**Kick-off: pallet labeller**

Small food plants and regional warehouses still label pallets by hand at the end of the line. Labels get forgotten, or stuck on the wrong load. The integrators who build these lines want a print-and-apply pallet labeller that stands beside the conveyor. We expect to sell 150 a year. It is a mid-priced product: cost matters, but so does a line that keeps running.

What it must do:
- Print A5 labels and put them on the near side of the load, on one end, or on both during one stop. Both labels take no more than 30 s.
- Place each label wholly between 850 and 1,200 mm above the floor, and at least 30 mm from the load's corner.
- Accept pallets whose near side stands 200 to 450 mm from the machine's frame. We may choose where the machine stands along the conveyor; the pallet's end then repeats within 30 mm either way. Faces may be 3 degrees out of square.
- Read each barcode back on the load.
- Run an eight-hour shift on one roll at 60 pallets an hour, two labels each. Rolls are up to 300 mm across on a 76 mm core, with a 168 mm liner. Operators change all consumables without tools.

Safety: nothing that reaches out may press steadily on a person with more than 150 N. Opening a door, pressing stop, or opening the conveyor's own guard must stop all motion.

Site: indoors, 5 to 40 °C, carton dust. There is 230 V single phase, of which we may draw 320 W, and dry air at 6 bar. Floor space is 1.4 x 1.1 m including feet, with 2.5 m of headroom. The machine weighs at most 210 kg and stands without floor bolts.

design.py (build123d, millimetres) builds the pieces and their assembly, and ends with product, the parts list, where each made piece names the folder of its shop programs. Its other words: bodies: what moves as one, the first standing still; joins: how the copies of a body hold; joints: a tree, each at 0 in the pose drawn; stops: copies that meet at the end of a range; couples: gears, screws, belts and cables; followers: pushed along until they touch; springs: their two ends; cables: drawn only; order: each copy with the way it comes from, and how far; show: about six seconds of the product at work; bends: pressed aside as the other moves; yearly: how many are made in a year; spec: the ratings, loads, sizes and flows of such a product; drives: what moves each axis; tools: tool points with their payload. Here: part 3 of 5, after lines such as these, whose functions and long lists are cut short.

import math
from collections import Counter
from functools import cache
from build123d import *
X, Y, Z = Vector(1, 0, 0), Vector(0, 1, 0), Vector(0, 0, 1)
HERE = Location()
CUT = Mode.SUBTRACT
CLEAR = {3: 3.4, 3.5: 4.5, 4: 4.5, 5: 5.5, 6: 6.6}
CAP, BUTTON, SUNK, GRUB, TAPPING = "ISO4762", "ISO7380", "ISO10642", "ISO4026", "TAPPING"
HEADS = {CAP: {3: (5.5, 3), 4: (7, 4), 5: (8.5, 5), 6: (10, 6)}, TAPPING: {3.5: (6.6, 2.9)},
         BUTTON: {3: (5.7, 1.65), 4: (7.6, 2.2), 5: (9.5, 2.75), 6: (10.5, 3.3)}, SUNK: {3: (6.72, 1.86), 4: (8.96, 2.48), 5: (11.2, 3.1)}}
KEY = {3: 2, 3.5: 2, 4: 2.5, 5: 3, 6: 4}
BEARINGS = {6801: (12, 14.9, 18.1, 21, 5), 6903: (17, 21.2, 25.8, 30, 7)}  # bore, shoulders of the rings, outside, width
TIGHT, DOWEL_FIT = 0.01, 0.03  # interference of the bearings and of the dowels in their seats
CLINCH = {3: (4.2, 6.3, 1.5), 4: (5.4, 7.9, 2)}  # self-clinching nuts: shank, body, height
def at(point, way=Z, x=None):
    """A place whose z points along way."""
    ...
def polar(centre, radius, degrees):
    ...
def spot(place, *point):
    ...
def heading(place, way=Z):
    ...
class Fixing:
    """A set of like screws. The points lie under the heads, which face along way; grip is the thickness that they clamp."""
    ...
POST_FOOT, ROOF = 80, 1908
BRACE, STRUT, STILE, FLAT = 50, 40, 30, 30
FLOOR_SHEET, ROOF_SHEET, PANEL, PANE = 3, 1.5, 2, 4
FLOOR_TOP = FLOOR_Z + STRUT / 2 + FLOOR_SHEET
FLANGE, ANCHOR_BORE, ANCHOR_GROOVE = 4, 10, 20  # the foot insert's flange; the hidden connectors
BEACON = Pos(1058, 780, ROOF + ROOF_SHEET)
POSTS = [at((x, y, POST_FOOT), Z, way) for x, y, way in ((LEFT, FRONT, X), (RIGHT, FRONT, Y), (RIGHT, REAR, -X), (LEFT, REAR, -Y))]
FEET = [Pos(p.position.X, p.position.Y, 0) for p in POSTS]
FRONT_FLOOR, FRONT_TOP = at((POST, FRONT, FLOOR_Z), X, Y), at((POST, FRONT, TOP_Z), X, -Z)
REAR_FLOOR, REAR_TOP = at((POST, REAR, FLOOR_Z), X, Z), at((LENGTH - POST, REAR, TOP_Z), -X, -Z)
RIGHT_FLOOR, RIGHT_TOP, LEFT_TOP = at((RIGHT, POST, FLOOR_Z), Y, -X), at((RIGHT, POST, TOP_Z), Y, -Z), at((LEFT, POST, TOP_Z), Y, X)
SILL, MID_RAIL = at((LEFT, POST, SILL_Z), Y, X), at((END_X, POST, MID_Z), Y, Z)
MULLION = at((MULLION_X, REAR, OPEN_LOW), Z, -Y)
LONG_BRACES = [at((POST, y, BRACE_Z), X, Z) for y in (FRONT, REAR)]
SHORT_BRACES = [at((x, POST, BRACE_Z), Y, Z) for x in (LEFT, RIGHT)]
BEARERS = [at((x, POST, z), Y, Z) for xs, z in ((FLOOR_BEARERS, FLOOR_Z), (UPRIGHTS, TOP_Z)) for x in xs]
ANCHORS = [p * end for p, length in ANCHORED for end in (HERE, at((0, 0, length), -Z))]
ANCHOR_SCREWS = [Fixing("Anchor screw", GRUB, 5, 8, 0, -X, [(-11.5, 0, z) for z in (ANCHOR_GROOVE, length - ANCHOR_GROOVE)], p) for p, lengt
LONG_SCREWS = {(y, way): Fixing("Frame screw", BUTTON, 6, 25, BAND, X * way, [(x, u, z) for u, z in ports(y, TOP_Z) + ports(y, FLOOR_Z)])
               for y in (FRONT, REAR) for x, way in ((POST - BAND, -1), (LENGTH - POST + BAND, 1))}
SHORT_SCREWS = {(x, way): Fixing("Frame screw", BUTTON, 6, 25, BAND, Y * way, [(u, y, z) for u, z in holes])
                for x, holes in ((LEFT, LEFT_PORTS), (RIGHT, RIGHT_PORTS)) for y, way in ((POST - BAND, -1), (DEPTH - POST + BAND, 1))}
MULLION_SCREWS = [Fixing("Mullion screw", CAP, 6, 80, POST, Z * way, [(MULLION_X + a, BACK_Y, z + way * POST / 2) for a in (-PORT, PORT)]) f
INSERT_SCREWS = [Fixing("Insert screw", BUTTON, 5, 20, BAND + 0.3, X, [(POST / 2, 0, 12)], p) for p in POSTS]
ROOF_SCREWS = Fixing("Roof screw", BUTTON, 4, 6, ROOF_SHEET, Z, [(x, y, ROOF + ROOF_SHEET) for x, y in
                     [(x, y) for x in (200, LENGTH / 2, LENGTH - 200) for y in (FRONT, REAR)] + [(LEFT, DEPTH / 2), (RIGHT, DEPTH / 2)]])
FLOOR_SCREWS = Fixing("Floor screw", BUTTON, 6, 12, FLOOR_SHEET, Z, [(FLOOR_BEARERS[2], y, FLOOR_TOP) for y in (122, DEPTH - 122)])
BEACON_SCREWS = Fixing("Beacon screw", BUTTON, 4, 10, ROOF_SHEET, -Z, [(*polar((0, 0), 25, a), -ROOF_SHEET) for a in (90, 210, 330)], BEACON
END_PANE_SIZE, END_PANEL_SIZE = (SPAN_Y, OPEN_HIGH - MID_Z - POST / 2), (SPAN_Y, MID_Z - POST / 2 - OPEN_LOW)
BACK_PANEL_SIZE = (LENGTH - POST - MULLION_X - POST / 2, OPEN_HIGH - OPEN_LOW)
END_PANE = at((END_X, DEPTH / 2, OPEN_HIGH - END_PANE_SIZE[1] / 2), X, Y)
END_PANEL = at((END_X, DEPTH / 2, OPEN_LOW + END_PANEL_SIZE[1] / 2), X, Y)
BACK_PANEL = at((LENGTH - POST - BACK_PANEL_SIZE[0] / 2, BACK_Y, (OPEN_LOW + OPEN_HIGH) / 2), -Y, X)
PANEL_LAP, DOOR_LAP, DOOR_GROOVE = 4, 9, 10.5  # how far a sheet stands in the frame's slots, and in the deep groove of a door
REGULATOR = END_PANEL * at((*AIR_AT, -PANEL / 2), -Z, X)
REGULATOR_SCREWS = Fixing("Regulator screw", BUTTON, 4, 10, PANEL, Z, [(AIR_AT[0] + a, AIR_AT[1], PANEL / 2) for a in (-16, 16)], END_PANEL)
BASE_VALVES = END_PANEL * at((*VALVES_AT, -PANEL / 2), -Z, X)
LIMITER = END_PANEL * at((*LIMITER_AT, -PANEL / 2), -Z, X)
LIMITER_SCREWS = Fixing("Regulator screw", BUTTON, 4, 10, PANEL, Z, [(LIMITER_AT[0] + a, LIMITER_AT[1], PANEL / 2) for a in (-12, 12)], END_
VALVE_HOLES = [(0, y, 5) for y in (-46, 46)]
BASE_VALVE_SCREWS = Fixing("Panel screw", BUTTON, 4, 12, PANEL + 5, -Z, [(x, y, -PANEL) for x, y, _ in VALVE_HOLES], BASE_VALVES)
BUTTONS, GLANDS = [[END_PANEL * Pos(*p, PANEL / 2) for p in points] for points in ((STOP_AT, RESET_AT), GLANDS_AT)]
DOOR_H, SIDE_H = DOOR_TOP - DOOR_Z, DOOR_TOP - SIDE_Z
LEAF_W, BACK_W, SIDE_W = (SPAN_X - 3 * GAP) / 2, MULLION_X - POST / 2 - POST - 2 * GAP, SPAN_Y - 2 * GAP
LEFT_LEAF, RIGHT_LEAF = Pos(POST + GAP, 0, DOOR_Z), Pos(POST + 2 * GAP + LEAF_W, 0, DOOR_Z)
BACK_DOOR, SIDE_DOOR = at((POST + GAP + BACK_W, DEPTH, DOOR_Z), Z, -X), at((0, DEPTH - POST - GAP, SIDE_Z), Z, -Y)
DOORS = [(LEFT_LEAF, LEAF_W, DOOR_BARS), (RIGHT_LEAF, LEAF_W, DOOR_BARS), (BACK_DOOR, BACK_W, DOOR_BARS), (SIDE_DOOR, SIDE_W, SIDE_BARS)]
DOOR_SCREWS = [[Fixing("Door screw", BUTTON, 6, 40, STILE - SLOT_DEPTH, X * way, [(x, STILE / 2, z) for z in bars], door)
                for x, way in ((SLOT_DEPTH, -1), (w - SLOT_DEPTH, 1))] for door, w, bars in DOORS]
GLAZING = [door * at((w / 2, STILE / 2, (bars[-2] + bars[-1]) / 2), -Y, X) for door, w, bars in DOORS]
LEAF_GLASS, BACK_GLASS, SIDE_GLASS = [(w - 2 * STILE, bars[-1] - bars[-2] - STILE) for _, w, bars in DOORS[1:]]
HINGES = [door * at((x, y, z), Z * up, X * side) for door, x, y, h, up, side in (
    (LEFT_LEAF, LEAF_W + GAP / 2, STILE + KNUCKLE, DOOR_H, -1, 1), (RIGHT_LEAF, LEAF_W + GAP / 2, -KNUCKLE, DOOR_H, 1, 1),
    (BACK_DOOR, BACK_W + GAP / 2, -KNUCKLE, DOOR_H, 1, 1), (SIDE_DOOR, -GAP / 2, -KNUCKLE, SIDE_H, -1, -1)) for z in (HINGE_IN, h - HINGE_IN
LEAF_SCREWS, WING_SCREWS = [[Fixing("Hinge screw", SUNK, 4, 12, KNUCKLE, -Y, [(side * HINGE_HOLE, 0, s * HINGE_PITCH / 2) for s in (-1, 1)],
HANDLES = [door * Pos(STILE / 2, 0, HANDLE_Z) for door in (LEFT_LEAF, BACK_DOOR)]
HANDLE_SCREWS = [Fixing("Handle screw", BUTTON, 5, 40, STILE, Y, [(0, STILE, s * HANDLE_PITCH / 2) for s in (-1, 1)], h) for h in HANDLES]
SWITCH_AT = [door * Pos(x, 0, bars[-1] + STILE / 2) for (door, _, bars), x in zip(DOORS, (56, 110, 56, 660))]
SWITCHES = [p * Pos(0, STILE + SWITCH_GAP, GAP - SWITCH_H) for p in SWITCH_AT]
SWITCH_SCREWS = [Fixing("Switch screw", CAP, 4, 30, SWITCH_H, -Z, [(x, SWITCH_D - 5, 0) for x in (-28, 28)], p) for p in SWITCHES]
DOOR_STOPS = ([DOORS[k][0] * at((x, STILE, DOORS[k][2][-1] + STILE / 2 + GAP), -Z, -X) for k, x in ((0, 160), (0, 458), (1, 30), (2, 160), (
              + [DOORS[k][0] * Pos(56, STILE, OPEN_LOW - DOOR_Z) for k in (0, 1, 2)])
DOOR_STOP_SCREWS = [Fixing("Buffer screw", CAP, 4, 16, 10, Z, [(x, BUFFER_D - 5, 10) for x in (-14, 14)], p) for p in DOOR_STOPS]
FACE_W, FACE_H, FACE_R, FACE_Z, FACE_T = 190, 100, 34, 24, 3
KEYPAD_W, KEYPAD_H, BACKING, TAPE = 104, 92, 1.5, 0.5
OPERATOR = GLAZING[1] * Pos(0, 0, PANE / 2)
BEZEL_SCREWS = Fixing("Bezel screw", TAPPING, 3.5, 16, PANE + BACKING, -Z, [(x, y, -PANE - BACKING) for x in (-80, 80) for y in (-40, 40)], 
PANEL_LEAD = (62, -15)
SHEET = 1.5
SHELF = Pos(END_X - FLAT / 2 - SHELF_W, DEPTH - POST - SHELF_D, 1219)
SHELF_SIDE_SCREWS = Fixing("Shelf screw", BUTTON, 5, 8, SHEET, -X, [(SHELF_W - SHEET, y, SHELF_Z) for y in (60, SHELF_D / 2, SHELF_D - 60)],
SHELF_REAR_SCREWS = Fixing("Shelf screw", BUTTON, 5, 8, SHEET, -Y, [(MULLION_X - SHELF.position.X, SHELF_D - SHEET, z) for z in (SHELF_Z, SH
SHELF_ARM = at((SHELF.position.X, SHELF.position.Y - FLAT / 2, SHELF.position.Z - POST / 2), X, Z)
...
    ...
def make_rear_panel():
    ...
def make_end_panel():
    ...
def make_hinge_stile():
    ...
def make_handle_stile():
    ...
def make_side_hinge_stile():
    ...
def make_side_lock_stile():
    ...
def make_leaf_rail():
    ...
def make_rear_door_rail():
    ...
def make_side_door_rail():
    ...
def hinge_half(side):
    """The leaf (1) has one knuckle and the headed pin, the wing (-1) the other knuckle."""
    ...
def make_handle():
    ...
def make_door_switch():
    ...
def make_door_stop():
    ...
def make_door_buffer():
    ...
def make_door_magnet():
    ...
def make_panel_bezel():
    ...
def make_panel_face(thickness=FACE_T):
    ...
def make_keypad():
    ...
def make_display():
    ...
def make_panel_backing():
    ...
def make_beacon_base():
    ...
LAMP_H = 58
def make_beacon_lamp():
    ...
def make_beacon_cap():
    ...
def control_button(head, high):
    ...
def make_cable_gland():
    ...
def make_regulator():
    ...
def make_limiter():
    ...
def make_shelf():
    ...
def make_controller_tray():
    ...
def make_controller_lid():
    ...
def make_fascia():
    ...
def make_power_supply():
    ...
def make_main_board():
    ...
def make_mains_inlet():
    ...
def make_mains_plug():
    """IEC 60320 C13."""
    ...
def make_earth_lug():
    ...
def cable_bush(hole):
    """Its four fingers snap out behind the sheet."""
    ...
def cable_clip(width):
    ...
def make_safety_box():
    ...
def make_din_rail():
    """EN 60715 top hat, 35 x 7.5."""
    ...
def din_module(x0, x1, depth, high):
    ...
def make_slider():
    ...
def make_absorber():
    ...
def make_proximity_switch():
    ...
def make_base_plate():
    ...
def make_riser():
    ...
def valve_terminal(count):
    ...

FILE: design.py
# ================================================================ Arm and head
def make_beam():
    with BuildPart() as part:
        extrude(beam_section(), BEAM_L)
        end_threads([(a * BEAM_PORT[0], b * BEAM_PORT[1]) for a in (-1, 1) for b in (-1, 1)], BEAM_L, 5, 12)
        threaded([ARM_RAIL_SCREWS, MOUNT_SCREWS, TOW_SCREWS, NOSE_SCREWS], ARM * BEAM_PLACE, through=6)
    return part.part


def make_end_plate():
    with BuildPart() as part:
        sweep_along(outline([(-60, -END_DROP, 3), (-26, -END_DROP, 3), (-14, -BEAM - 2, 3), (BEAM / 2, -BEAM - 2, 1), (BEAM / 2, 0, 1), (-60, 0, 5)], Plane.YZ), X, 0, END_T)
        clearance(END_SCREWS[0], ARM * END_PLATES[0])
        tap(END_PLATES[0].inverse() * SOCKET, 6, 8, blind=True)
        tap(END_PLATES[0].inverse() * SERVICE_SOCKET, 5, 8, blind=True)
    return part.part


def make_scanner_socket():
    with BuildPart() as part:
        turned(stepped([(6, -6, 0), (10, 0, 22), (8, 22, 30)]))
    return part.part


def make_service_socket():
    """For setting up the barcode reader; its elbow turns on its stud."""
    with BuildPart() as part:
        turned(stepped([(5, -6, 0), (10, 0, 22)]))
        rod(at((0, 0, 16), X), 8, 0, 26)
        rod(at((0, 0, 16), X), 11, 26, 40)
    return part.part


def make_swivel_mount():
    with BuildPart() as part:
        extrude(outline([(-32, -32, 32), (30, -32, 10), (45, -16, 10), (79, -16, 3), (79, 16, 3), (45, 16, 10), (30, 32, 10), (-32, 32, 32)]), MOUNT_T)
        clearance(MOUNT_SCREWS)
        threaded(SWIVEL_SCREWS, through=MOUNT_T)
    return part.part


def make_swivel_actuator():
    with BuildPart() as part:
        turned(stepped([(ACTUATOR_D, MOUNT_T, HOUSING_Z), (30, HOUSING_Z, HOUSING_Z + 3)]))
        rod(HERE, 10.1, MOUNT_T + 5, HOUSING_Z + 3, CUT)
        ports = [Rot(0, 0, a) * at((0, 0, 40), X) for a in (-20, 20)]
        rod(ports, 9, 30, 42)
        rod([Pos(p.position + heading(p) * 37) for p in ports], 7, 0, 14)  # meter-out throttles
        clearance(SWIVEL_SCREWS)
    return part.part


def make_swivel_shaft():
    with BuildPart() as part:
        turned(stepped([(10, MOUNT_T + 5, YOKE_Z)]))
        slab(4, 5, -5, 5, YOKE_Z - 14, YOKE_Z, CUT)
    return part.part


def make_swivel_housing():
    low, high = SWIVEL_BEARINGS[0] + 7 - HOUSING_Z, SWIVEL_BEARINGS[1] - HOUSING_Z
    with BuildPart() as part:
        turned(stepped([(ACTUATOR_D, 0, HOUSING_FLANGE), (40, HOUSING_FLANGE, HOUSING_H)]))
        turned(bored([(30 - TIGHT, 0, low), (27, low, high), (30 - TIGHT, high, HOUSING_H)]), CUT)
        clearance(SWIVEL_SCREWS, ARM * Pos(0, 0, HOUSING_Z))
    return part.part


def make_swivel_stop():
    """It lies on the housing's flange, and has an ear with a shock absorber for each end of the turn."""
    rim, reach, (near, far) = ACTUATOR_D / 2 + 1, DAMPER_R + 9, DAMPER_EAR
    with BuildPart() as part:
        with BuildSketch(Plane.XY.offset(DAMPER_Z)) as plan:
            Circle(rim)
            with Locations(*[Rot(0, 0, a) * Pos(reach / 2, s * (near + far) / 2) for a, s in zip(DAMPER_ANGLES, (1, -1))]):
                RectangleRounded(reach, far - near, 2)
            fillet([v for v in plan.vertices() if abs(math.hypot(v.X, v.Y) - rim) < 0.01 and v.Y < -1], 1)
            Circle(20.3, mode=CUT)
        extrude(amount=DAMPER_T)
        clearance(SWIVEL_SCREWS)
        rod(SWIVEL_SCREWS.seats, 8, 0, DAMPER_T, CUT)
        rod(SWIVEL_ABSORBERS, 10, 0, 46, CUT)
    return part.part


def make_striker():
    with BuildPart() as part:
        turned(stepped([(STRIKER_D, DAMPER_Z + 2 - YOKE_Z, 0)]))
        tap(HERE, 6, 13, blind=True)
    return part.part


def make_swivel_spindle():
    clip, shoulder = SWIVEL_BEARINGS[0] - 1.1, SWIVEL_BEARINGS[1] + 7
    with BuildPart() as part:
        turned(stepped([(17, clip - 3, clip), (16.2, clip, clip + 1.1), (17, clip + 1.1, shoulder), (20, shoulder, shoulder + 2), (38, shoulder + 2, YOKE_Z), (16.95, YOKE_Z, YOKE_Z + 4)]))  # DIN 471 groove
        turned(bored([(10.03, clip - 3, YOKE_Z + 4)]), CUT)
        threaded(YOKE_SCREWS, through=YOKE_Z - shoulder - 2)
        rod(at((0, 0, YOKE_Z - 6), X), 5, 0, 20, CUT)
    return part.part


def head_outline(radius, front):
    return outline([(-front, -radius), (radius, -radius, radius), (radius, radius, radius), (-front, radius)])


def make_yoke():
    with BuildPart() as part:
        sweep_along(head_outline(HEAD_R - SHEET, BACK_U), Z, YOKE_Z, YOKE_Z + YOKE_T)
        rod(HERE, 17, YOKE_Z, YOKE_Z + YOKE_T, CUT)
        rod([Pos(polar((0, 0), 47, a)) for a in (-75, -30, 25)], 30, YOKE_Z, YOKE_Z + YOKE_T, CUT)
        clearance([YOKE_SCREWS, STRIKER_SCREWS])
        threaded([BACK_SCREWS, *SHELL_SCREWS])
    return part.part


def facing(point, u):
    """A place on the head, u in front of the swivel axis, whose z points at the pallet."""
    return at((-u, *point), -X, Y)


def make_back_plate():
    front = BACK_U + BACK_T
    with BuildPart() as part:
        slab(-front, -BACK_U, SHEET - HEAD_R, HEAD_R - SHEET, HEAD_LOW, HEAD_TOP - LID_T)
        rod([facing(p, front) for p in PAD_PINS], PIN_HOLE, 0, -BACK_T, CUT)
        rod([facing(p, front) for p in PAD_PINS], PAD_BUSH, 0, -PAD_SEAT, CUT)
        rod(facing(PAD_PORT, front), 22, 0, -BACK_T, CUT)
        tap([facing(p, front) for p in BUFFERS], 4, BACK_T)
        tap(facing(PAD_SENSOR, front), 8, BACK_T)
        clearance(BACK_SCREWS)
        threaded(EJECTOR_SCREWS, through=BACK_T)
        threaded([*SKIRT_SCREWS, CAP_SCREWS, HANGER_SCREWS])
    return part.part


def make_head_cover():
    with BuildPart() as part:
        sweep_along(bent([(-HEAD_U, -HEAD_R), (HEAD_R, -HEAD_R), (HEAD_R, HEAD_R), (-HEAD_U, HEAD_R)], SHEET, HEAD_R - SHEET, Plane.XY), Z, HEAD_LOW, HEAD_TOP - LID_T)
        sweep_along(oblong(-16, 2 * HEAD_R, 2 * HEAD_LOW, 22, 14, Plane.XZ), Y, -2 * HEAD_R, 0, CUT)
        sweep_along(oblong(-38, 2 * HEAD_R, 2 * HEAD_LOW, 22, 14, Plane.XZ), Y, 0, 2 * HEAD_R, CUT)
        clearance(SKIRT_SCREWS + SHELL_SCREWS)
    return part.part


def make_head_lid():
    with BuildPart() as part:
        sweep_along(head_outline(HEAD_R + 1, HEAD_U), Z, HEAD_TOP - LID_T, HEAD_TOP)
        clearance(CAP_SCREWS)
    return part.part


def pad_outline():
    return oblong(-PAD_W / 2, PAD_W / 2, PAD_Z - PAD_H / 2, PAD_Z + PAD_H / 2, 4, Plane.YZ)


def pad_channels():
    with BuildSketch(Plane.YZ.offset(FACE_SKIN - PAD_U)) as plan:  # for the vacuum
        with Locations((0, PAD_Z)):
            SlotOverall(8 * PAD_PITCH + 7, 7)
            with GridLocations(PAD_PITCH, 0, 9, 1):
                SlotOverall(12 * PAD_PITCH + 7, 7, rotation=90)
        with Locations(PAD_PORT):
            Circle(6.5)
    return plan.sketch


def make_pad_manifold():
    front = PAD_U - FACE_SKIN
    with BuildPart() as part:
        sweep_along(pad_outline(), -X, MANIFOLD_U, front)
        extrude(pad_channels(), amount=CHANNEL_DEPTH, dir=X, mode=CUT)
        tap([facing(p, front) for p in PAD_PINS], 6, MANIFOLD_T)
        tap(facing(PAD_PORT, front), 10, MANIFOLD_T)
        threaded(FACE_SCREWS, through=MANIFOLD_T)
    return part.part


def make_pad_face():
    with BuildPart() as part:
        with BuildSketch(Plane.YZ.offset(-PAD_U)):
            with Locations((0, PAD_Z)):
                RectangleRounded(PAD_W, PAD_H, 4)
                with GridLocations(PAD_PITCH, PAD_PITCH, 9, 13):
                    Circle(PAD_HOLE / 2, mode=CUT)
        extrude(amount=FACE_SKIN)
        clearance(FACE_SCREWS)
    return part.part


def make_pad_pin():
    """ISO 7379 shoulder screw, 8 x 35."""
    length = MANIFOLD_U - BACK_U
    with BuildPart() as part:
        turned(stepped([(6, -length - PIN_THREAD, -length), (7.96, -length, 0), (13, 0, 5.5)]))
        socket(5.5, 4, 3)
    return part.part


def flanged_bush(bore, outside, flange, length):
    with BuildPart() as part:
        turned([(bore / 2 + 0.03, -length), (outside / 2 - 0.3, -length), (outside / 2 + 0.02, 0.6 - length), (outside / 2 + 0.02, 0), (flange / 2, 0), (flange / 2, 1), (bore / 2 + 0.03, 1)])
    return part.part


def make_pad_bush():
    """Its bore is a short throat that opens out both ways. The spring seats on its flange, and holds it in its counterbore."""
    throat, mouth, end = PAD_THROAT / 2, PAD_THROAT / 2 + 0.5, 0.5 - PAD_SEAT
    with BuildPart() as part:
        turned([(mouth, end), (PAD_BUSH / 2 - 0.3, end), (PAD_BUSH / 2 + 0.04, end + 0.6), (PAD_BUSH / 2 + 0.04, 0), (8, 0), (8, 1), (mouth, 1), (throat, end / 2 + 0.5), (throat, end / 2 - 0.5)])
    return part.part


PAD_SPRING = dict(wire=0.9, outer=13, active_coils=6, free_length=38, fitted_length=MANIFOLD_U - BACK_U - BACK_T - 1, ends="closed")


def coil(spring):
    return ring(spring["outer"], spring["outer"] - 2 * spring["wire"], 0, spring["fitted_length"])


def make_pad_spring():
    return coil(PAD_SPRING)


def make_pad_buffer():
    with BuildPart() as part:
        turned(stepped([(4, -6, 0), (12, 0, MANIFOLD_U - BACK_U - BACK_T - PAD_TRAVEL)]))
    return part.part


def make_pad_fitting():
    with BuildPart() as part:
        turned(stepped([(14, -17, 0), (10, 0, 7)]))
        rod(HERE, 8, -17, -3, CUT)
        rod(HERE, 6, -3, 7, CUT)
    return part.part


def make_ejector():
    with BuildPart() as part:
        slab(-BACK_U, EJECTOR_T - BACK_U, EJECTOR[0] - 10, EJECTOR[0] + 10, EJECTOR[1] - 43, EJECTOR[1] + 43)
        clearance(EJECTOR_SCREWS)
    return part.part


def make_scanner_hanger():
    toe = spot(HANGER_LEG, 0, 66, 0)
    with BuildPart() as part:
        sweep_along(bent([(-BACK_U - BACK_T - 3, HANGER_KNEE[1]), HANGER_KNEE, (toe.X, toe.Z)], HANGER_T, HANGER_T, Plane.XZ), Y, *HANGER_Y)
        clearance([HANGER_SCREWS, SCANNER_SCREWS], ARM)
        rod(APPROACH, 8.4, 0, 30, CUT)
    return part.part


def make_scanner():
    with BuildPart() as part:
        extrude(oblong(-42, 42, -34, 34, 6), 34)
        slab(-24, 24, -6, 20, 33, 34, CUT)
        rod(SCANNER.inverse() * SCANNER_PLUG, 14, 0, 18)
        threaded(SCANNER_SCREWS)
    return part.part


def make_tow_plate():
    with BuildPart() as part:
        slab(*TOW_X, NOSE_Y[0] + NOSE_T, CHAIN_Y + 32, 0, TOW_T)
        clearance(TOW_SCREWS)
        threaded(NOSE_FACE_SCREW)
        threaded(MOVING_SCREWS, ARM, through=TOW_T)
    return part.part


def make_nose_cover():
    top = NOSE_SPACER + NOSE_T
    with BuildPart() as part:
        sweep_along(bent([(NOSE_Y[1], top), (NOSE_Y[0], top), (NOSE_Y[0], NOSE_Z)], NOSE_T, NOSE_T, Plane.YZ), X, 80, NOSE_X[1])
        sweep_along(outline([(80, NOSE_Z), (80, top - 5), (48, top - 5, 3), (NOSE_X[0], 6, 3), (NOSE_X[0], NOSE_Z, 3)], Plane.XZ), Y, NOSE_Y[0], NOSE_Y[0] + NOSE_T)
        clearance([NOSE_SCREWS, NOSE_FACE_SCREW, STRIP_SCREWS])
    return part.part


def make_nose_strip():
    with BuildPart() as part:
        sweep_along(oblong(NOSE_X[0] + 20, NOSE_X[1] - 10, NOSE_Z + 1, NOSE_Z + 15, 2, Plane.XZ), Y, NOSE_Y[0] + NOSE_T, NOSE_Y[0] + NOSE_T + STRIP_T)
        threaded(STRIP_SCREWS, through=STRIP_T)
    return part.part


# ================================================================ Printer
def platen_holes(face, inward):
    """What the chassis and the outboard plate both carry, bored from the face that looks at the web."""
    rod(on((0, 0), face, inward), 19, 0, CHASSIS_T, CUT)
    rod(on((0, 0), face, inward), BEARINGS[6801][3] - TIGHT, 0, BEARINGS[6801][4], CUT)
    rod([on(p, face, inward) for p in PLATEN_BAR_PINS], 4.02, 0, CHASSIS_T, CUT)


def make_chassis():
    left, right = CHASSIS_X
    with BuildPart() as part:
        with BuildSketch(Plane.XZ):
            add(outline([(left, -46, 5), (50, -46, 8), (62, CHASSIS_LOW, 8), (right, CHASSIS_LOW, 5), (right, REEL[1] - 25, 10), (REEL[0], REEL[1] - 25), (REEL[0], REEL[1] + 25),
                         (right, REEL[1] + 25, 10), (right - 20, CHASSIS_TOP, 10), (22, CHASSIS_TOP, 10), (left, 195, 20)]))
            with Locations(REEL):
                Circle(50)
        extrude(amount=-CHASSIS_T)
        platen_holes(0, Y)
        rod(on(PIVOT), 10, 0, CHASSIS_T, CUT)
        rod([on(p) for p in SPINDLES], 28, 0, CHASSIS_T, CUT)
        rod(on(REEL), 20, 0, CHASSIS_T, CUT)
        rod([on(p) for p in DANCER_STOPS], STOP_PIN - DOWEL_FIT, 0, CHASSIS_T, CUT)
        rod(on(AIR_TUBE), 6.1, 0, CHASSIS_T, CUT)
        tap(TUBE_SCREW.seats, TUBE_SCREW.d, 7)
        tap(on(SPRING_POSTS[0], CHASSIS_T), 5, CHASSIS_T)
        rod(on(HEAD_LEAD), 22, 0, CHASSIS_T, CUT)
        clearance([ROD_SCREWS, BAR_SCREWS[0], PEEL_SCREWS[0], TIE_SCREWS[0], PLATEN_BAR_SCREWS[0], GAP_SCREWS, ROLL_SCREWS, RIBBON_SENSOR_SCREWS, POST_SCREW, *CHASSIS_SCREWS])
        threaded([*HOUSING_SCREWS, BRIDGE_SCREWS, BRAKE_SCREW, BOND_SCREWS[2]], PRINTER, through=CHASSIS_T)
        threaded(GUARD_SCREWS)
    return part.part


def make_outboard_plate():
    """It carries the platen's front bearing, and goes back on two dowels when the platen has been changed."""
    edge, top = SIDE_SLOT[0], PLATEN_BAR_Z[1] + 2
    with BuildPart() as part:
        sweep_along(outline([(-3, -29, 4), (edge, -29, 5), (edge, 30, 20), (9, top, 5), (-9, top, 5), (-16, 10, 20), (-16, -10, 10)], Plane.XZ), -Y, SPAN, SPAN + CHASSIS_T)
        platen_holes(-SPAN, -Y)
        clearance([PEEL_SCREWS[1], PLATEN_BAR_SCREWS[1]])
    return part.part


def make_head_plate():
    edge = SIDE_SLOT[1]
    with BuildPart() as part:
        sweep_along(outline([(edge, 78, 6), (edge, 0, 20), (30, -34, 6), (50, -34, 8), (96.5, 0, 10), (96.5, 30, 8), (36, 78, 8)], Plane.XZ), -Y, SPAN, SPAN + CHASSIS_T)
        rod(on(PIVOT, -SPAN, -Y), 10, 0, CHASSIS_T, CUT)
        rod(on(CAM, -SPAN, -Y), 12, 0, CHASSIS_T, CUT)
        rod([on(p, -SPAN, -Y) for p in LEVER_STOPS], 5 - DOWEL_FIT, 0, CHASSIS_T, CUT)
        clearance([BAR_SCREWS[1], TIE_SCREWS[1]])
    return part.part


def make_platen_bar():
    with BuildPart() as part:
        slab(-PLATEN_BAR_W / 2, PLATEN_BAR_W / 2, -SPAN, 0, *PLATEN_BAR_Z)
        reamed([on(p, y, way) for p in PLATEN_BAR_PINS for y, way in ((0, Y), (-SPAN, -Y))], 4 - DOWEL_FIT, 9)
        threaded(list(PLATEN_BAR_SCREWS))
    return part.part


def make_web_guide():
    with BuildPart() as part:
        turned(stepped([(GUIDE_D, -GUIDE_W / 2, GUIDE_W / 2)], 0.8))
        turned(bored([(2 * ROLLER_R + 0.15, -GUIDE_W / 2, GUIDE_W / 2)], 0.5), CUT)
        rod(at((0, 0, 0), X), 4, 0, GUIDE_D, CUT)
    return part.part


def tie_rod(d, length, thread):
    with BuildPart() as part:
        turned(stepped([(d, -length, 0)]))
        tap([HERE, at((0, 0, -length), -Z)], thread, 13, blind=True)
    return part.part


def make_roller_axle():
    return tie_rod(ROD_D, AXLE_L, 6)


def make_cover_rod():
    return tie_rod(ROD_D, SPAN, 6)


def make_ribbon_bar():
    return tie_rod(BAR_D, SPAN, 4)


def make_web_roller():
    return ring(2 * ROLLER_R, ROD_D + 0.4, -ROLLER_L - 1, -1)


def make_spacer():
    with BuildPart() as part:
        turned(stepped([(16, 0, SPACER)]))
        rod(HERE, CLEAR[6], 0, SPACER, CUT)
    return part.part


def make_platen_shaft(stock=0):
    """The drive journal is the raceway of the roller clutches: hardened there, and ground. stock: what is left a side for grinding."""
    with BuildPart() as part:
        turned(stepped([(JOURNAL_D, -SPAN - 7, 0.1 - SPAN), (14.5, 0.1 - SPAN, 2 - SPAN), (16, 2 - SPAN, -2), (14.5, -2, -0.1),
                        (JOURNAL_D - 0.4, -0.1, JOURNAL_RELIEF), (JOURNAL_D + 2 * stock, JOURNAL_RELIEF, PLATEN_END)], 0.5 + stock / 2))
        tap(Pos(0, 0, PLATEN_END), 6, 12, blind=True)
    return part.part


def make_peel_edge():
    with BuildPart() as part:
        sweep_along(oblong(PLATEN_R - PEEL_T, PLATEN_R, *PEEL_Z, PEEL_T / 2 - 0.05, Plane.XZ), -Y, 6, SPAN - 13)
        clearance(EDGE_SCREWS)
    return part.part


def make_peel_bar():
    face, middle = PLATEN_R - PEEL_T, EDGE_SCREWS.seats[0].position.Z
    with BuildPart() as part:
        slab(face - PEEL_BAR[0], face, -SPAN, 0, middle - PEEL_BAR[1] / 2, middle + PEEL_BAR[1] / 2)
        threaded(list(PEEL_SCREWS))
        threaded(EDGE_SCREWS, through=PEEL_BAR[0])
    return part.part


def make_air_tube():
    """Its jets blow the label against the pad."""
    with BuildPart() as part:
        rod(HERE, 6, WEB_Y - 80, 22)
        rod(HERE, 4, WEB_Y - 80, 22, CUT)
        rod(HERE, 4.1, WEB_Y - 80, WEB_Y - 71, CUT)
        rod([at((0, 0, WEB_Y + 24 * k), (1, 1, 0)) for k in range(-2, 3)], 1, 0, 4, CUT)
    return part.part


def make_head_bracket():
    back = BRACKET_X + BRACKET_T
    with BuildPart() as part:
        slab(BRACKET_X, back, 1.2 - SPAN, -1.2, -8, PIVOT[1] + 8)
        reamed([on(PIVOT, -1.2), on(PIVOT, 1.2 - SPAN, -Y)], 8 - DOWEL_FIT, 10)
        rod([at((back, y, SPRING_Z), X) for y in SPRING_YS], SPRING_SEAT, 0, -6, CUT)
        rod([at((back, *p), X) for p in HEAD_PLUGS], 16, 0, -BRACKET_T, CUT)
        clearance(PRINT_HEAD_SCREWS)
        rod(at((back, *LIFT_ROD), X), LIFT_ROD_D - DOWEL_FIT, 0, -BRACKET_T, CUT)
    return part.part


def make_print_head():
    with BuildPart() as part:
        low, high = HEAD_FACE
        sweep_along(outline([(HEAD_X, low, HEAD_EDGE), (BRACKET_X, low), (BRACKET_X, high), (HEAD_X, high, HEAD_EDGE)], Plane.XZ), Y, WEB_Y - 86, WEB_Y + 86)
        for f, places in seats(PRINT_HEAD_SCREWS, None):
            tap([p * Pos(0, 0, -f.grip) for p in places], f.d, 5.5)
    return part.part


def make_lift_lever():
    with BuildPart() as part:
        turned([(0, -10), (4, -10), (4, 0), (5, 0), (5, 30), (6, 50, 3), (0, 50)])
    return part.part


def make_cam_shaft():
    front, end = -SPAN - CHASSIS_T - 1, CAM_Y + CAM_T
    with BuildPart() as part:
        turned(stepped([(CAM_HUB[0], front - CAM_HUB[1], front), (9.97, front, end)]))
        rod(at((0, 0, front - CAM_HUB[1] / 2), Y), 8, -CAM_HUB[0], CAM_HUB[0], CUT)
        slab(-5, 5, CAM_FLAT_AT, 5, CAM_Y + 1, end, CUT)
    return part.part


def make_lift_cam():
    """At the end of the lever's turn its flat lies under the rod."""
    corner, half, angle = 6, 4, 90 + CAM_OPEN - CAM_TURN
    corners = [(*polar(polar((0, 0), CAM_FLAT - corner, angle), s * half, angle + 90), corner) for s in (1, -1)]
    with BuildPart() as part:
        sweep_along(Plane.XZ * Face(Wire(wrapped([(0, 0, CAM_BASE), *corners], 0, True)[0])), Y, 0, CAM_T)
        rod(on((0, 0)), 10, 0, CAM_T, CUT)
        rod(at((0, CAM_T / 2, 0), -Z), 4, 0, 2 * CAM_BASE, CUT)
    return part.part


def make_spring_bar():
    with BuildPart() as part:
        slab(SPRING_BAR_X, SPRING_BAR_X + SPRING_BAR_T, -SPAN, 0, SPRING_Z - 12, SPRING_Z + 12)
        rod([at((SPRING_BAR_X, y, SPRING_Z), X) for y in SPRING_YS], SPRING_SEAT, 0, SPRING_POCKET, CUT)
        rod(HEAD_SENSOR, 8, -1, SPRING_BAR_T, CUT)
        threaded(list(TIE_SCREWS))
    return part.part


HEAD_SPRING = dict(wire=1.2, outer=14, active_coils=8, free_length=55, fitted_length=SPRING_BAR_X + SPRING_POCKET - BRACKET_X - BRACKET_T + 6, ends="closed")
# The clutches slip at 6.5 mm times their spring's force: 10 N for the ribbon, 36 N for the liner
RIBBON_SPRING = dict(wire=1.2, outer=18, active_coils=2.5, free_length=17, fitted_length=CLUTCH_NUT - CLUTCH_SEAT - 2.5, ends="closed")
LINER_SPRING = dict(RIBBON_SPRING, wire=1.6, free_length=17.5)
DANCER_SPRING = dict(wire=1, outer=10, active_coils=110, free_length=135, fitted_length=round(math.dist(*SPRING_POSTS) - 4, 1), ends="hooks")


def make_head_spring():
    return coil(HEAD_SPRING)


def make_ribbon_spring():
    return coil(RIBBON_SPRING)


def make_liner_spring():
    return coil(LINER_SPRING)


def make_dancer_spring():
    return coil(DANCER_SPRING)


def make_spring_post():
    with BuildPart() as part:
        turned(stepped([(5, -8, 0), (8, 0, 1.5), (4, 1.5, 12.5), (8, 12.5, 13.5)], 0.3))
    return part.part


def fork_sensor(reach, throat, gap, width):
    with BuildPart() as part:
        slab(-width / 2, width / 2, -8, 8, -reach, 0)
        slab(0.1 - gap / 2, 0.1 + gap / 2, -8, 8, -reach, -throat, CUT)
        tap([Pos(x, 0) for x in (-6, 6)], 3, 7.5)
    return part.part


def make_roll_sensor():
    with BuildPart() as part:
        sweep_along(oblong(-13, 13, -30, 30, 3), Z, -30, 0)
        tap([Pos(6, y) for y in (-17, 17)], 3, 7.5)
    return part.part


HOUSING_L = 37

def make_spindle_housing():
    with BuildPart() as part:
        turned(stepped([(27.97, 0, CHASSIS_T), (46, CHASSIS_T, CHASSIS_T + 5), (28, CHASSIS_T + 5, HOUSING_L)]))
        turned(bored([(21 - TIGHT, 0, 5), (19, 5, HOUSING_L - 5), (21 - TIGHT, HOUSING_L - 5, HOUSING_L)]), CUT)
        clearance(HOUSING_SCREWS[0])
    return part.part


SHAFT_THREAD = (65, 82.5)


def make_spindle_shaft():
    with BuildPart() as part:
        turned(stepped([(11.98, -60, -3), (16, -3, 0), (12, 0, SHAFT_THREAD[0] - 3), (9.5, SHAFT_THREAD[0] - 3, SHAFT_THREAD[0]), (12, *SHAFT_THREAD)], 1))
    return part.part


def grip_grooves(d, root):
    """Grooves in which the core squeezes the O-rings by a tenth."""
    for y in GRIPS:
        revolve(oblong(root / 2, d, y - GRIP_GROOVE / 2, y + GRIP_GROOVE / 2, 0, Plane.XZ), Axis.Z, mode=CUT)


def mandrel(d, shoulder):
    turned(stepped([(d, MANDREL_END, WEB_EDGE), (shoulder, WEB_EDGE, -3)], 1.5))
    reamed(Pos(0, 0, -3), 12, 58)
    rod(at((0, 0, -20), X), 4, 0, d, CUT)


PLUNGER_PLACES = [at((0, RIBBON_CORE / 2 - 0.5, y), Y) for y in PLUNGERS]
CLASP_R = (LINER_D + CLASP_WIRE) / 2 - 0.2  # the clasp's legs are drawn as they press


def make_ribbon_mandrel():
    with BuildPart() as part:
        mandrel(RIBBON_CORE, 32)
        reamed(PLUNGER_PLACES, 6 - DOWEL_FIT, 7)
    return part.part


def make_ball_plunger():
    """The core has pressed its ball in by 0.8."""
    with BuildPart() as part:
        turned(stepped([(6, -7, 0)], 0.3))
        with Locations((0, 0, -1.8)):
            Sphere(2.5)
    return part.part


def make_liner_mandrel():
    with BuildPart() as part:
        mandrel(LINER_D, 60)
        rod([Pos(0, s * (CLASP_R + 0.5)) for s in (-1, 1)], CLASP_WIRE + 0.5, WEB_EDGE, 0, CUT)
    return part.part


def make_liner_clasp():
    """Its legs spring onto the mandrel, and hold the liner's end."""
    with BuildPart() as part:
        with BuildLine(Plane.YZ) as wire:
            FilletPolyline((-CLASP_R, CLASP_END), (-CLASP_R, CLASP_BOW), (CLASP_R, CLASP_BOW), (CLASP_R, CLASP_END), radius=CLASP_BEND)
        with BuildSketch(Plane((0, -CLASP_R, CLASP_END))):
            Circle(CLASP_WIRE / 2)
        sweep(path=wire.wire())
    return part.part


def make_clutch_disc():
    with BuildPart() as part:
        turned(stepped([(15, HOUSING_L + 0.1, HOUSING_L + 1), (44, HOUSING_L + 1, 49)], 0.3))
        turned(bored([(12.03, HOUSING_L + 0.1, 49)], 0.3), CUT)
        rod(at((0, 0, 43.5), X), 4, 0, 30, CUT)
    return part.part


def grooved(root, grooves, z0, z1):
    """The steps of a pulley for round belts of 4 mm."""
    edges = [z0, *[y + s for y in grooves for s in (-2, 2)], z1]
    return stepped([(root if k % 2 else root + 8, a, b) for k, (a, b) in enumerate(zip(edges, edges[1:]))])


def make_clutch_pulley():
    front, back = GROOVES_Y[0] - 4, GROOVES_Y[1] + 4
    with BuildPart() as part:
        turned(grooved(CLUTCH_GROOVE, GROOVES_Y, front, back))
        turned(bored([(12.1, front, CLUTCH_SEAT), (26, CLUTCH_SEAT, back)]), CUT)
        rod(at((0, 0, GROOVES_Y[1]), -Y), 2.5, 12, CLUTCH_GROOVE, CUT)  # for the knot of the elastic cord
    return part.part


def make_drive_pulley():
    with BuildPart() as part:
        turned(grooved(DRIVE_GROOVE, [3.9], 0, FREEWHEEL[1]))
        turned(bored([(FREEWHEEL[0] - 0.03, 0, FREEWHEEL[1])]), CUT)
    return part.part


def make_cord_post():
    y = GROOVES_Y[1] - CHASSIS_T
    with BuildPart() as part:
        turned(stepped([(12, 0, y - 2), (7, y - 2, y + 2), (12, y + 2, y + 5)]))
        tap(at((0, 0, 0), -Z), 6, 13, blind=True)
    return part.part


def thumb_screw(d, length, head, high):
    with BuildPart() as part:
        turned(stepped([(d, -length, 0), (head, 0, high)]))
    return part.part


def toothed_pulley(d, bore, hub, screw):
    with BuildPart() as part:
        turned(stepped([(d + 5, 0, 1), (d, 1, 11), (d + 5, 11, 12), (hub, 12, 18)], 0.3))
        rod(HERE, bore, 0, 18, CUT)
        rod(at((0, 0, 15), X), screw, 0, hub, CUT)
    return part.part


def make_feed_motor():
    with BuildPart() as part:
        extrude(oblong(-21, 21, -21, 21, 5), 44)
        rod(HERE, 22, -2, 0)
        rod(HERE, 5.1, -2, 40, CUT)
        tap([at((s.position.X, s.position.Y, 0), -Z) for s in MOTOR_SCREWS.seats], 3, 4.5)
    return part.part


def make_motor_rotor():
    with BuildPart() as part:
        turned(stepped([(5, -24, 40)]))
        slab(2, 3, -3, 3, -24, -4, CUT)
    return part.part


def make_motor_plate():
    with BuildPart() as part:
        sweep_along(oblong(-22, 22, -40, 40, 8), Z, -3, 0)
        rod(HERE, 22.2, 0, -3, CUT)
        clearance(MOTOR_SCREWS)
        with BuildSketch():  # slots to tension the belt
            with Locations(*[s.position for s in BRIDGE_SCREWS.seats]):
                SlotOverall(CLEAR[6] + 4, CLEAR[6])
        extrude(amount=-3, mode=CUT)
    return part.part


AXLE_THREAD = (CHASSIS_T - 0.5, DANCER_Y - 1)


def make_reel_axle():
    """A nut behind the chassis draws its collar against the front."""
    end = DANCER_Y + DANCER_T + 0.2
    with BuildPart() as part:
        turned(stepped([(17, -HUB_L - 1.2, HUB_BEARING + 7), (21, HUB_BEARING + 7, -4), (26, -4, 0), (19.97, 0, AXLE_THREAD[0] - 2), (18.4, AXLE_THREAD[0] - 2, AXLE_THREAD[0]), (20, AXLE_THREAD[0], AXLE_THREAD[1] - 0.7), (18.6, AXLE_THREAD[1], AXLE_THREAD[1]), (12, DANCER_Y - 1, end)]))
        tap([Pos(0, 0, end), at((0, 0, -HUB_L - 1.2), -Z)], 6, 12, blind=True)
    return part.part


def make_reel_hub():
    front = -HUB_L - 1
    with BuildPart() as part:
        turned(stepped([(HUB_NOSE, front, REEL_FACES[1] + 2), (HUB_D - 12, REEL_FACES[1] + 2, REEL_FACES[1] + 2), (HUB_D, REEL_FACES[1] + 12, REEL_FACES[0]), (HUB_NOSE, REEL_FACES[0], -6), (HUB_NOSE - 3, -6, -3), (HUB_NOSE, -3, -1)]))
        grip_grooves(HUB_D, HUB_D - 4.4)
        turned(bored([(30 - TIGHT, front, front + 7), (25, front + 7, HUB_BEARING), (30 - TIGHT, HUB_BEARING, -1)]), CUT)
        threaded(REEL_DISC_SCREWS[0])
    return part.part


def make_reel_disc():
    with BuildPart() as part:
        rod(HERE, 2 * REEL_R, -DISC_T, 0)
        rod(HERE, HUB_NOSE + 0.4, -DISC_T, 0, CUT)
        clearance(REEL_DISC_SCREWS[1], PRINTER * on(REEL, REEL_FACES[1]))
    return part.part


def make_reel_collar(flats=True):
    back = REEL_FACES[1] - DISC_T
    with BuildPart() as part:
        turned([(0, back - COLLAR_T), (28, back - COLLAR_T), (33, back - COLLAR_T + 3), (33, back - 0.5), (32.5, back), (0, back)])
        if flats:
            with BuildSketch(Plane.XY.offset(back - COLLAR_T)):
                Circle(HUB_D)
                RegularPolygon(COLLAR_HEX[0] / 2, 6, major_radius=False, mode=CUT)
            extrude(amount=COLLAR_HEX[1], mode=CUT)
        turned(bored([(HUB_NOSE + 0.1, back - COLLAR_T, back)]), CUT)
        threaded(REEL_DISC_SCREWS[1])
        rod(on(REEL).inverse() * COLLAR_SCREW, 5, -2, 20, CUT)
    return part.part


def make_dancer_arm():
    """Along x from its pivot to the roller."""
    half = DANCER_W / 2
    with BuildPart() as part:
        extrude(outline([(-DANCER_TAIL, -13, 12), (-60, -half), (60, -half), (DANCER_L + 12, -12, 11), (DANCER_L + 12, 12, 11), (60, half), (-60, half), (-DANCER_TAIL, 13, 12)]), DANCER_T)
        rod(HERE, 14, 0, DANCER_T, CUT)
        rod(Pos(DANCER_L, 0), CLEAR[6], 0, DANCER_T, CUT)
        rod(Pos(math.dist(REEL, BRAKE_PIN), 0), 6 - DOWEL_FIT, 0, DANCER_T, CUT)
        tap(Pos(-math.dist(REEL, SPRING_POSTS[1]), 0, DANCER_T), 5, DANCER_T)
    return part.part


def make_brake_pin():
    """It is pressed into the dancer's arm up to its shoulder."""
    front, back = NECK_Y - NECK_W / 2, NECK_Y + NECK_W / 2
    with BuildPart() as part:
        turned(stepped([(BRAKE_PIN_D, BRAKE_PIN_TIP, front), (NECK_D, front, back), (BRAKE_PIN_D, back, DANCER_Y), (6, DANCER_Y, DANCER_Y + DANCER_T)]))
    return part.part


def make_drive_guard():
    x0, x1, low, rear, relief = CHASSIS_X[0] - SHEET, CHASSIS_X[1] + SHEET, CHASSIS_LOW, GUARD_Y, 2 * SHEET + 1
    with BuildPart() as part:
        sweep_along(bent([(x1, 0), (x1, rear), (x0, rear), (x0, 0)], SHEET, SHEET, Plane.XY), Z, low + relief, 165)
        sweep_along(bent([(CHASSIS_T + 0.5, low), (rear, low), (rear, low + 20)], SHEET, SHEET, Plane.YZ), X, x0 + relief, x1 - relief)
        clearance(GUARD_SCREWS)
    return part.part


def make_ribbon_cover():
    right, low, front, deep, relief = 277, CHASSIS_LOW, -SPAN - SHEET, -12, 2 * SHEET + 1
    with BuildPart() as part:
        sweep_along(outline([(98, 167, 3), (230, 167, 6), (right - relief, 94), (right - relief, low + relief), (129, low + relief), (98, 27, 6)], Plane.XZ), Y, front, front + SHEET)
        sweep_along(bent([(right - 20, front), (right, front), (right, deep)], SHEET, SHEET, Plane.XY), Z, low + relief, 90)
        sweep_along(bent([(front, low + 20), (front, low), (deep, low)], SHEET, SHEET, Plane.YZ), X, 133, right - relief)
        rod(COVER_SCREWS, CLEAR[6], 0, -SHEET, CUT)
    return part.part


WEB_PATH = [(*REEL, -ROLL_R), (*ROLLERS[0], -ROLLER_R), (*ROLLERS[3], ROLLER_R), (*ROLLERS[1], -ROLLER_R), (*ROLLERS[2], -ROLLER_R),
            (*PEEL_TIP, PEEL_T / 2), (0, 0, PLATEN_R), (*LINER_BAR, ROD_D / 2), (*REWIND, LINER_R)]
RIBBON_PATH = [(*RIBBON_IN, -40), (*RIBBON_BARS[0], -BAR_D / 2), (HEAD_X + HEAD_EDGE, HEAD_FACE[1] - HEAD_EDGE, -HEAD_EDGE), (HEAD_X + HEAD_EDGE, HEAD_FACE[0] + HEAD_EDGE, -HEAD_EDGE),
               (*RIBBON_BARS[1], -BAR_D / 2), (*RIBBON_OUT, 22)]


def roll(radius, core):
    return ring(2 * radius, core, WEB_Y - WEB_W / 2 + 0.2, WEB_Y + WEB_W / 2 - 0.2)


# ================================================================ The pallet
def make_pallet():
    with BuildPart() as part:
        for y in (-PALLET_L / 2, PALLET_L / 2 - 100):
            slab(-PALLET_W / 2, PALLET_W / 2, y, y + 100, 0, PALLET_H - 20)
            slab(110 - PALLET_W / 2, PALLET_W / 2 - 110, y, y + 100, 22, PALLET_H - 42, CUT)
        with Locations((0, 0, PALLET_H - 10)), GridLocations((PALLET_W - 100) / 4, 0, 5, 1):
            Box(100, PALLET_L, 20)
    return part.part


def make_load():
    w, length = LOAD_W / 2, PALLET_L / 2
    with BuildPart() as part:
        slab(1 - w, w - 1, 1 - length, length - 1, 0, 7 * LAYER - 3)
        for k in range(7):
            slab(-w, w, -length, length, k * LAYER, (k + 1) * LAYER - 3)
        slab(2 - w, w - 2, 2 - length, length - 2, 0, 7 * LAYER - 5, CUT)
    return part.part


def make_label():
    with BuildPart() as part:
        slab(-74, 74, -0.3, 0, -105, 105)
    return part.part


# ================================================================ Standard parts
def socket(top, across, depth):
    with BuildSketch(Plane.XY.offset(top)) as key:
        RegularPolygon(across / 2, 6, major_radius=False)
    extrude(key.sketch, -depth, mode=CUT)


@cache
def make_screw(standard, d, length):
    r, tip = d / 2, [(0, -length), (0.38 * d, -length), (d / 2, 0.12 * d - length)]
    head, high = HEADS[standard][d] if standard != GRUB else (d, 0)
    with BuildPart() as part:
        if standard == CAP:
            turned([*tip, (r, 0), (head / 2, 0), (head / 2, 0.9 * high), (head / 2 - 0.1 * high, high), (0, high)])
        elif standard == SUNK:
            turned([*tip, (r, -high), (head / 2, 0), (0, 0)])
        elif standard == GRUB:
            turned([*tip, (r, 0), (0, 0)])
        else:
            point = [(0, -length), (0.1 * d, -length), (r, 0.8 * d - length)] if standard == TAPPING else tip
            turned([*point, (r, 0), (head / 2, 0), (head / 2, 0.15 * high), (0.45 * head, 0.4 * high), (0.22 * head, high), (0, high)])
        socket(high if standard != SUNK else 0, KEY[d] if standard != GRUB else d / 2, 0.4 * d)
    return part.part


def make_nut(d, across, high):
    with BuildPart() as part:
        with BuildSketch():
            RegularPolygon(across / 2, 6, major_radius=False)
            Circle(d / 2, mode=CUT)
        extrude(amount=high)
    return part.part


def make_lock_nut():
    """ISO 10511 M4."""
    with BuildPart() as part:
        add(make_nut(4, 7, 3.2))
        add(ring(6.4, 4, 3.2, 5))
    return part.part


def make_clinch_nut(d):
    shank, body, high = CLINCH[d]
    with BuildPart() as part:
        turned(stepped([(shank, -0.9, 0), (body, 0, high)], 0))
        rod(HERE, d, -0.9, high, CUT)
    return part.part


def make_o_ring(bore):
    with BuildPart() as part:
        Torus((bore + GRIP_CORD) / 2, GRIP_CORD / 2)
    return part.part


def make_dowel(d, length):
    with BuildPart() as part:
        turned(stepped([(d, 0, length)], 0.6))
    return part.part


def bearing_rings(number):
    bore, inner, outer, outside, width = BEARINGS[number]
    with BuildPart() as shielded:
        rod(HERE, outside, 0, width)
        turned(stepped([(outer, 0, 0.3), (inner + 0.06, 0.3, width - 0.3), (outer, width - 0.3, width)], 0), CUT)
    return ring(inner, bore, 0, width), shielded.part


def make_circlip():
    with BuildPart() as part:
        rod(HERE, 21, 0, 1)
        rod(HERE, 16.2, 0, 1, CUT)
        slab(0, 11, -1, 1, 0, 1, CUT)
    return part.part


def screws(name):
    return [p * make_screw(f.standard, f.d, f.length) for f in Fixing.sets if f.name == name for p in f.places]


def far_side(fixings, beyond=0):
    """Where the nuts of these screws stand."""
    return [p * at((0, 0, -f.grip - beyond), -Z) for f in fixings for p in f.places]


def placed(shape, places, frame=HERE):
    return [frame * p * shape for p in places]


# ================================================================ Assembly
DANCER_WAY = Vector(math.cos(math.radians(DANCER_ANGLE)), 0, math.sin(math.radians(DANCER_ANGLE)))
SPRING_WAY = Vector(SPRING_POSTS[1][0] - SPRING_POSTS[0][0], 0, SPRING_POSTS[1][1] - SPRING_POSTS[0][1]).normalized()
DANCER_SPRING_PLACE = PRINTER * at(Vector(SPRING_POSTS[0][0], 17, SPRING_POSTS[0][1]) + SPRING_WAY * 2, SPRING_WAY, Y)
HEAD_SPRING_PLACES = [PRINTER * at((BRACKET_X + BRACKET_T - 6, y, SPRING_Z), X) for y in SPRING_YS]
PAD_SPRING_PLACES = [ARM * facing(p, BACK_U + BACK_T + 1) for p in PAD_PINS]
CLUTCH_SPRING_PLACES = [PRINTER * on(p, CLUTCH_SEAT + 2.5) for p in SPINDLES]
DRIVE_PULLEYS = [PRINTER * on((0, 0), y - s * 3.9, Y * s) for y, s in zip(GROOVES_Y, (-1, 1))]
SMALL_BEARINGS = [on((0, 0)), on((0, 0), -SPAN, -Y)] + [on(p, y) for p in SPINDLES for y in (0, HOUSING_L - 5)]
LARGE_BEARINGS = [ARM * Pos(0, 0, z) for z in SWIVEL_BEARINGS] + [PRINTER * on(REEL, y) for y in (HUB_BEARING, -HUB_L - 1)]

SENSOR_NUTS = ([BASE * p * STOP_SENSOR * Pos(0, 0, STOP_OUT + STOP_T - 2) for p in STOPS] + [ARM * at((-BACK_U, *PAD_SENSOR), X), BASE * SIDE_SENSOR * Pos(0, 0, GUIDE_H - 8)]
               + [ARM * APPROACH * Pos(0, 0, z) for z in (16, 20 + HANGER_T)] + [PRINTER * HEAD_SENSOR * Pos(0, 0, SPRING_BAR_T - 0.5)])
NUT_PLACES = [at(spot(p, 0, 0, -f.grip), f.way, along) for f, along in NUTS for p in f.places]


def door_rails(door):
    """The top rail has its groove downward, the others upward."""
    place, _, bars = DOORS[door]
    return [place * at((STILE, STILE / 2, z), X, Z if z == bars[-1] else -Z) for z in bars]


if __name__ == "__main__":
    left_stile, hinge_stile, lamp, reel_disc = Pos(STILE / 2, STILE / 2), make_hinge_stile(), make_beacon_lamp(), make_reel_disc()
    small_rings, large_rings, bush = bearing_rings(6801), bearing_rings(6903), flanged_bush(8, 10, 15, 8)
    slider, absorber, switch, spacer, thin_nut = make_slider(), make_absorber(), make_proximity_switch(), make_spacer(), make_nut(12, 18, 6)
    assembly = Compound(children=[
        POSTS[0] * make_front_left_post(),  # Front left post-1
        POSTS[1] * make_front_right_post(),  # Front right post-1
        POSTS[2] * make_rear_right_post(),  # Rear right post-1
        POSTS[3] * make_rear_left_post(),  # Rear left post-1
        FRONT_FLOOR * make_front_floor_rail(),  # Front floor rail-1
        REAR_FLOOR * make_rear_floor_rail(),  # Rear floor rail-1
        RIGHT_FLOOR * make_right_floor_rail(),  # Right floor rail-1
        FRONT_TOP * make_front_roof_rail(),  # Front roof rail-1
        REAR_TOP * make_rear_roof_rail(),  # Rear roof rail-1
        LEFT_TOP * make_left_roof_rail(),  # Left roof rail-1
        RIGHT_TOP * make_right_roof_rail(),  # Right roof rail-1
        MULLION * make_mullion(),  # Mullion-1
        SILL * make_sill(),  # Sill-1
        MID_RAIL * make_mid_rail(),  # Mid rail-1
        SHELF_ARM * make_shelf_arm(),  # Shelf arm-1
        *placed(make_long_brace(), LONG_BRACES),  # Long brace
        *placed(make_short_brace(), SHORT_BRACES),  # Short brace
        *placed(make_bearer(), BEARERS),  # Bearer
        *placed(make_upright(), UPRIGHT_PLACES),  # Upright
        *placed(make_gusset(), GUSSETS),  # Gusset
        *placed(make_anchor(), ANCHORS),  # Anchor
        *placed(make_slot_nut(), NUT_PLACES),  # Slot nut
        *placed(make_foot_insert(), POSTS),  # Foot insert
        *placed(make_levelling_foot(), FEET),  # Levelling foot
        *placed(thin_nut, FEET, Pos(0, 0, POST_FOOT - FLANGE - 6)),  # Foot nut
        *placed(make_post_cap(), POSTS, Pos(0, 0, ROOF - POST_FOOT)),  # Post cap
        Pos(0, 0, FLOOR_TOP - FLOOR_SHEET) * make_floor(),  # Floor-1
        Pos(0, 0, ROOF) * make_roof(),  # Roof-1
        BEACON * make_beacon_base(),  # Beacon base-1
        BEACON * Pos(0, 0, 104) * lamp,  # Green lamp-1
        BEACON * Pos(0, 0, 104 + LAMP_H) * lamp,  # Yellow lamp-1
        BEACON * Pos(0, 0, 104 + 2 * LAMP_H) * lamp,  # Red lamp-1
        BEACON * Pos(0, 0, 104 + 3 * LAMP_H) * make_beacon_cap(),  # Beacon cap-1
        END_PANE * make_end_pane(),  # End pane-1
        END_PANE * gasket(END_PANE_SIZE, PANE),  # End pane gasket-1
        END_PANEL * make_end_panel(),  # End panel-1
        END_PANEL * gasket(END_PANEL_SIZE, PANEL),  # End panel gasket-1
        BACK_PANEL * make_rear_panel(),  # Rear panel-1
        BACK_PANEL * gasket(BACK_PANEL_SIZE, PANEL),  # Rear panel gasket-1
        BUTTONS[0] * control_button(40, 34),  # Stop button-1
        BUTTONS[1] * control_button(24, 20),  # Reset button-1
        *placed(make_nut(22, 27, 6), [p * Pos(0, 0, -PANEL - 6) for p in BUTTONS]),  # Button nut
        *placed(make_cable_gland(), GLANDS),  # Cable gland
        *placed(make_nut(16, 20, 5), [p * Pos(0, 0, -PANEL - 5) for p in GLANDS]),  # Gland nut
        REGULATOR * make_regulator(),  # Filter regulator-1
        LIMITER * make_limiter(),  # Force limiter-1
        BASE_VALVES * valve_terminal(3),  # Base valves-1
        *placed(make_nut(4, 7, 3.2), [Pos(p) for p in VALVE_HOLES], BASE_VALVES),  # Valve nut
        *placed(make_handle_stile(), [LEFT_LEAF * left_stile, BACK_DOOR * left_stile]),  # Handle stile
        LEFT_LEAF * Pos(LEAF_W - STILE, 0, DOOR_H) * left_stile * Rot(180, 0, 0) * hinge_stile,  # Hinge stile-1
        RIGHT_LEAF * left_stile * Rot(0, 0, 180) * hinge_stile,  # Hinge stile-2
        RIGHT_LEAF * Pos(LEAF_W - STILE, 0) * left_stile * hinge_stile,  # Hinge stile-3
        BACK_DOOR * Pos(BACK_W - STILE, 0) * left_stile * hinge_stile,  # Hinge stile-4
        SIDE_DOOR * left_stile * make_side_hinge_stile(),  # Side hinge stile-1
        SIDE_DOOR * Pos(SIDE_W - STILE, 0) * left_stile * make_side_lock_stile(),  # Side lock stile-1
        *placed(make_leaf_rail(), door_rails(0) + door_rails(1)),  # Leaf rail
        *placed(make_rear_door_rail(), door_rails(2)),  # Rear door rail
        *placed(make_side_door_rail(), door_rails(3)),  # Side door rail
        GLAZING[0] * make_left_pane(),  # Left pane-1
        GLAZING[1] * make_right_pane(),  # Right pane-1
        GLAZING[2] * make_rear_pane(),  # Rear pane-1
        GLAZING[3] * make_side_panel(),  # Side panel-1
        *placed(gasket(LEAF_GLASS, PANE, DOOR_LAP), GLAZING[:2]),  # Leaf gasket
        GLAZING[2] * gasket(BACK_GLASS, PANE, DOOR_LAP),  # Rear door gasket-1
        GLAZING[3] * gasket(SIDE_GLASS, PANEL, DOOR_LAP),  # Side door gasket-1
        *placed(hinge_half(1), HINGES),  # Hinge leaf
        *placed(hinge_half(-1), HINGES),  # Hinge wing
        *placed(make_handle(), HANDLES),  # Handle
        *placed(make_door_switch(), SWITCHES),  # Door switch
        *placed(make_door_magnet(), SWITCH_AT),  # Door magnet
        *placed(make_door_stop(), DOOR_STOPS),  # Door stop
        *placed(make_door_buffer(), DOOR_STOPS),  # Door buffer
        OPERATOR * make_panel_bezel(),  # Panel bezel-1
        OPERATOR * Pos(0, 0, FACE_Z) * make_panel_face(TAPE),  # Panel tape-1
        OPERATOR * Pos(0, 0, FACE_Z + TAPE) * make_panel_face(),  # Panel face-1
        OPERATOR * Pos(0, 0, FACE_Z) * make_keypad(),  # Keypad-1
        OPERATOR * Pos(0, 0, FACE_Z) * make_display(),  # Display-1
        OPERATOR * Pos(0, 0, -PANE - BACKING) * make_panel_backing(),  # Panel backing-1
        OPERATOR * at((*PANEL_LEAD, -PANE - BACKING), -Z) * cable_bush(10),  # Panel bush-1
        SHELF * make_shelf(),  # Shelf-1
        CONTROLLER * make_controller_tray(),  # Controller tray-1
        CONTROLLER * make_controller_lid(),  # Controller lid-1
        CONTROLLER * at((0, -BOX_D / 2, 0), -Y, X) * make_fascia(),  # Fascia-1
        *placed(ring(20, 4.4, -BOX_FOOT, 0), [Pos(p) for p in BOX_FEET], CONTROLLER),  # Controller foot
        CONTROLLER * SUPPLY * make_power_supply(),  # Power supply-1
        CONTROLLER * BOARD * make_main_board(),  # Main board-1
        *placed(ring(4.2, 3, 0, STANDOFF), [BOARD * Pos(*p, -STANDOFF) for p in BOARD_HOLES], CONTROLLER),  # Standoff
        CONTROLLER * INLET * make_mains_inlet(),  # Mains inlet-1
        *placed(cable_bush(BUSH_HOLE), [CONTROLLER * p for p in BOX_BUSHES] + [SHELF * Pos(p) for p in SHELF_LEADS]),  # Cable bush
        CONTROLLER * INLET * make_mains_plug(),  # Mains plug-1
        *placed(make_clinch_nut(4), far_side([FOOT_SCREWS], SHEET)),  # Large clinch nut
        *placed(make_clinch_nut(3), far_side([*LID_SCREWS, SAFETY_SCREWS, DIN_SCREWS], SHEET)),  # Small clinch nut
        *placed(make_dowel(4, 12), [p * Pos(0, 0, -t) for p, t in zip(EARTHS, EARTH_SHEETS)]),  # Earth stud
        *placed(make_earth_lug(), EARTHS + LUGS),  # Earth lug
        *placed(ring(8, 4.3, 0, 1), BONDS),  # Toothed washer
        *placed(make_lock_nut(), [p * Pos(0, 0, 1) for p in EARTHS] + far_side([CHAIN_BOLTS])),  # Lock nut
        HOSE_CLIP * cable_clip(30),  # Hose clip-1
        CABLE_CLIP * cable_clip(12),  # Cable clip-1
        SAFETY * make_safety_box(),  # Safety box-1
        SAFETY * make_din_rail(),  # DIN rail-1
        SAFETY * din_module(-36, -13.5, 99, 118.5),  # Safety relay-1
        SAFETY * din_module(-10, 36, 70, 62),  # Terminal block-1
        *placed(make_riser(), [Pos(x, 0, -BASE_T - RISER_H / 2) for x in (-RISER_X, RISER_X)], BASE),  # Riser
        BASE * make_base_plate(),  # Base plate-1
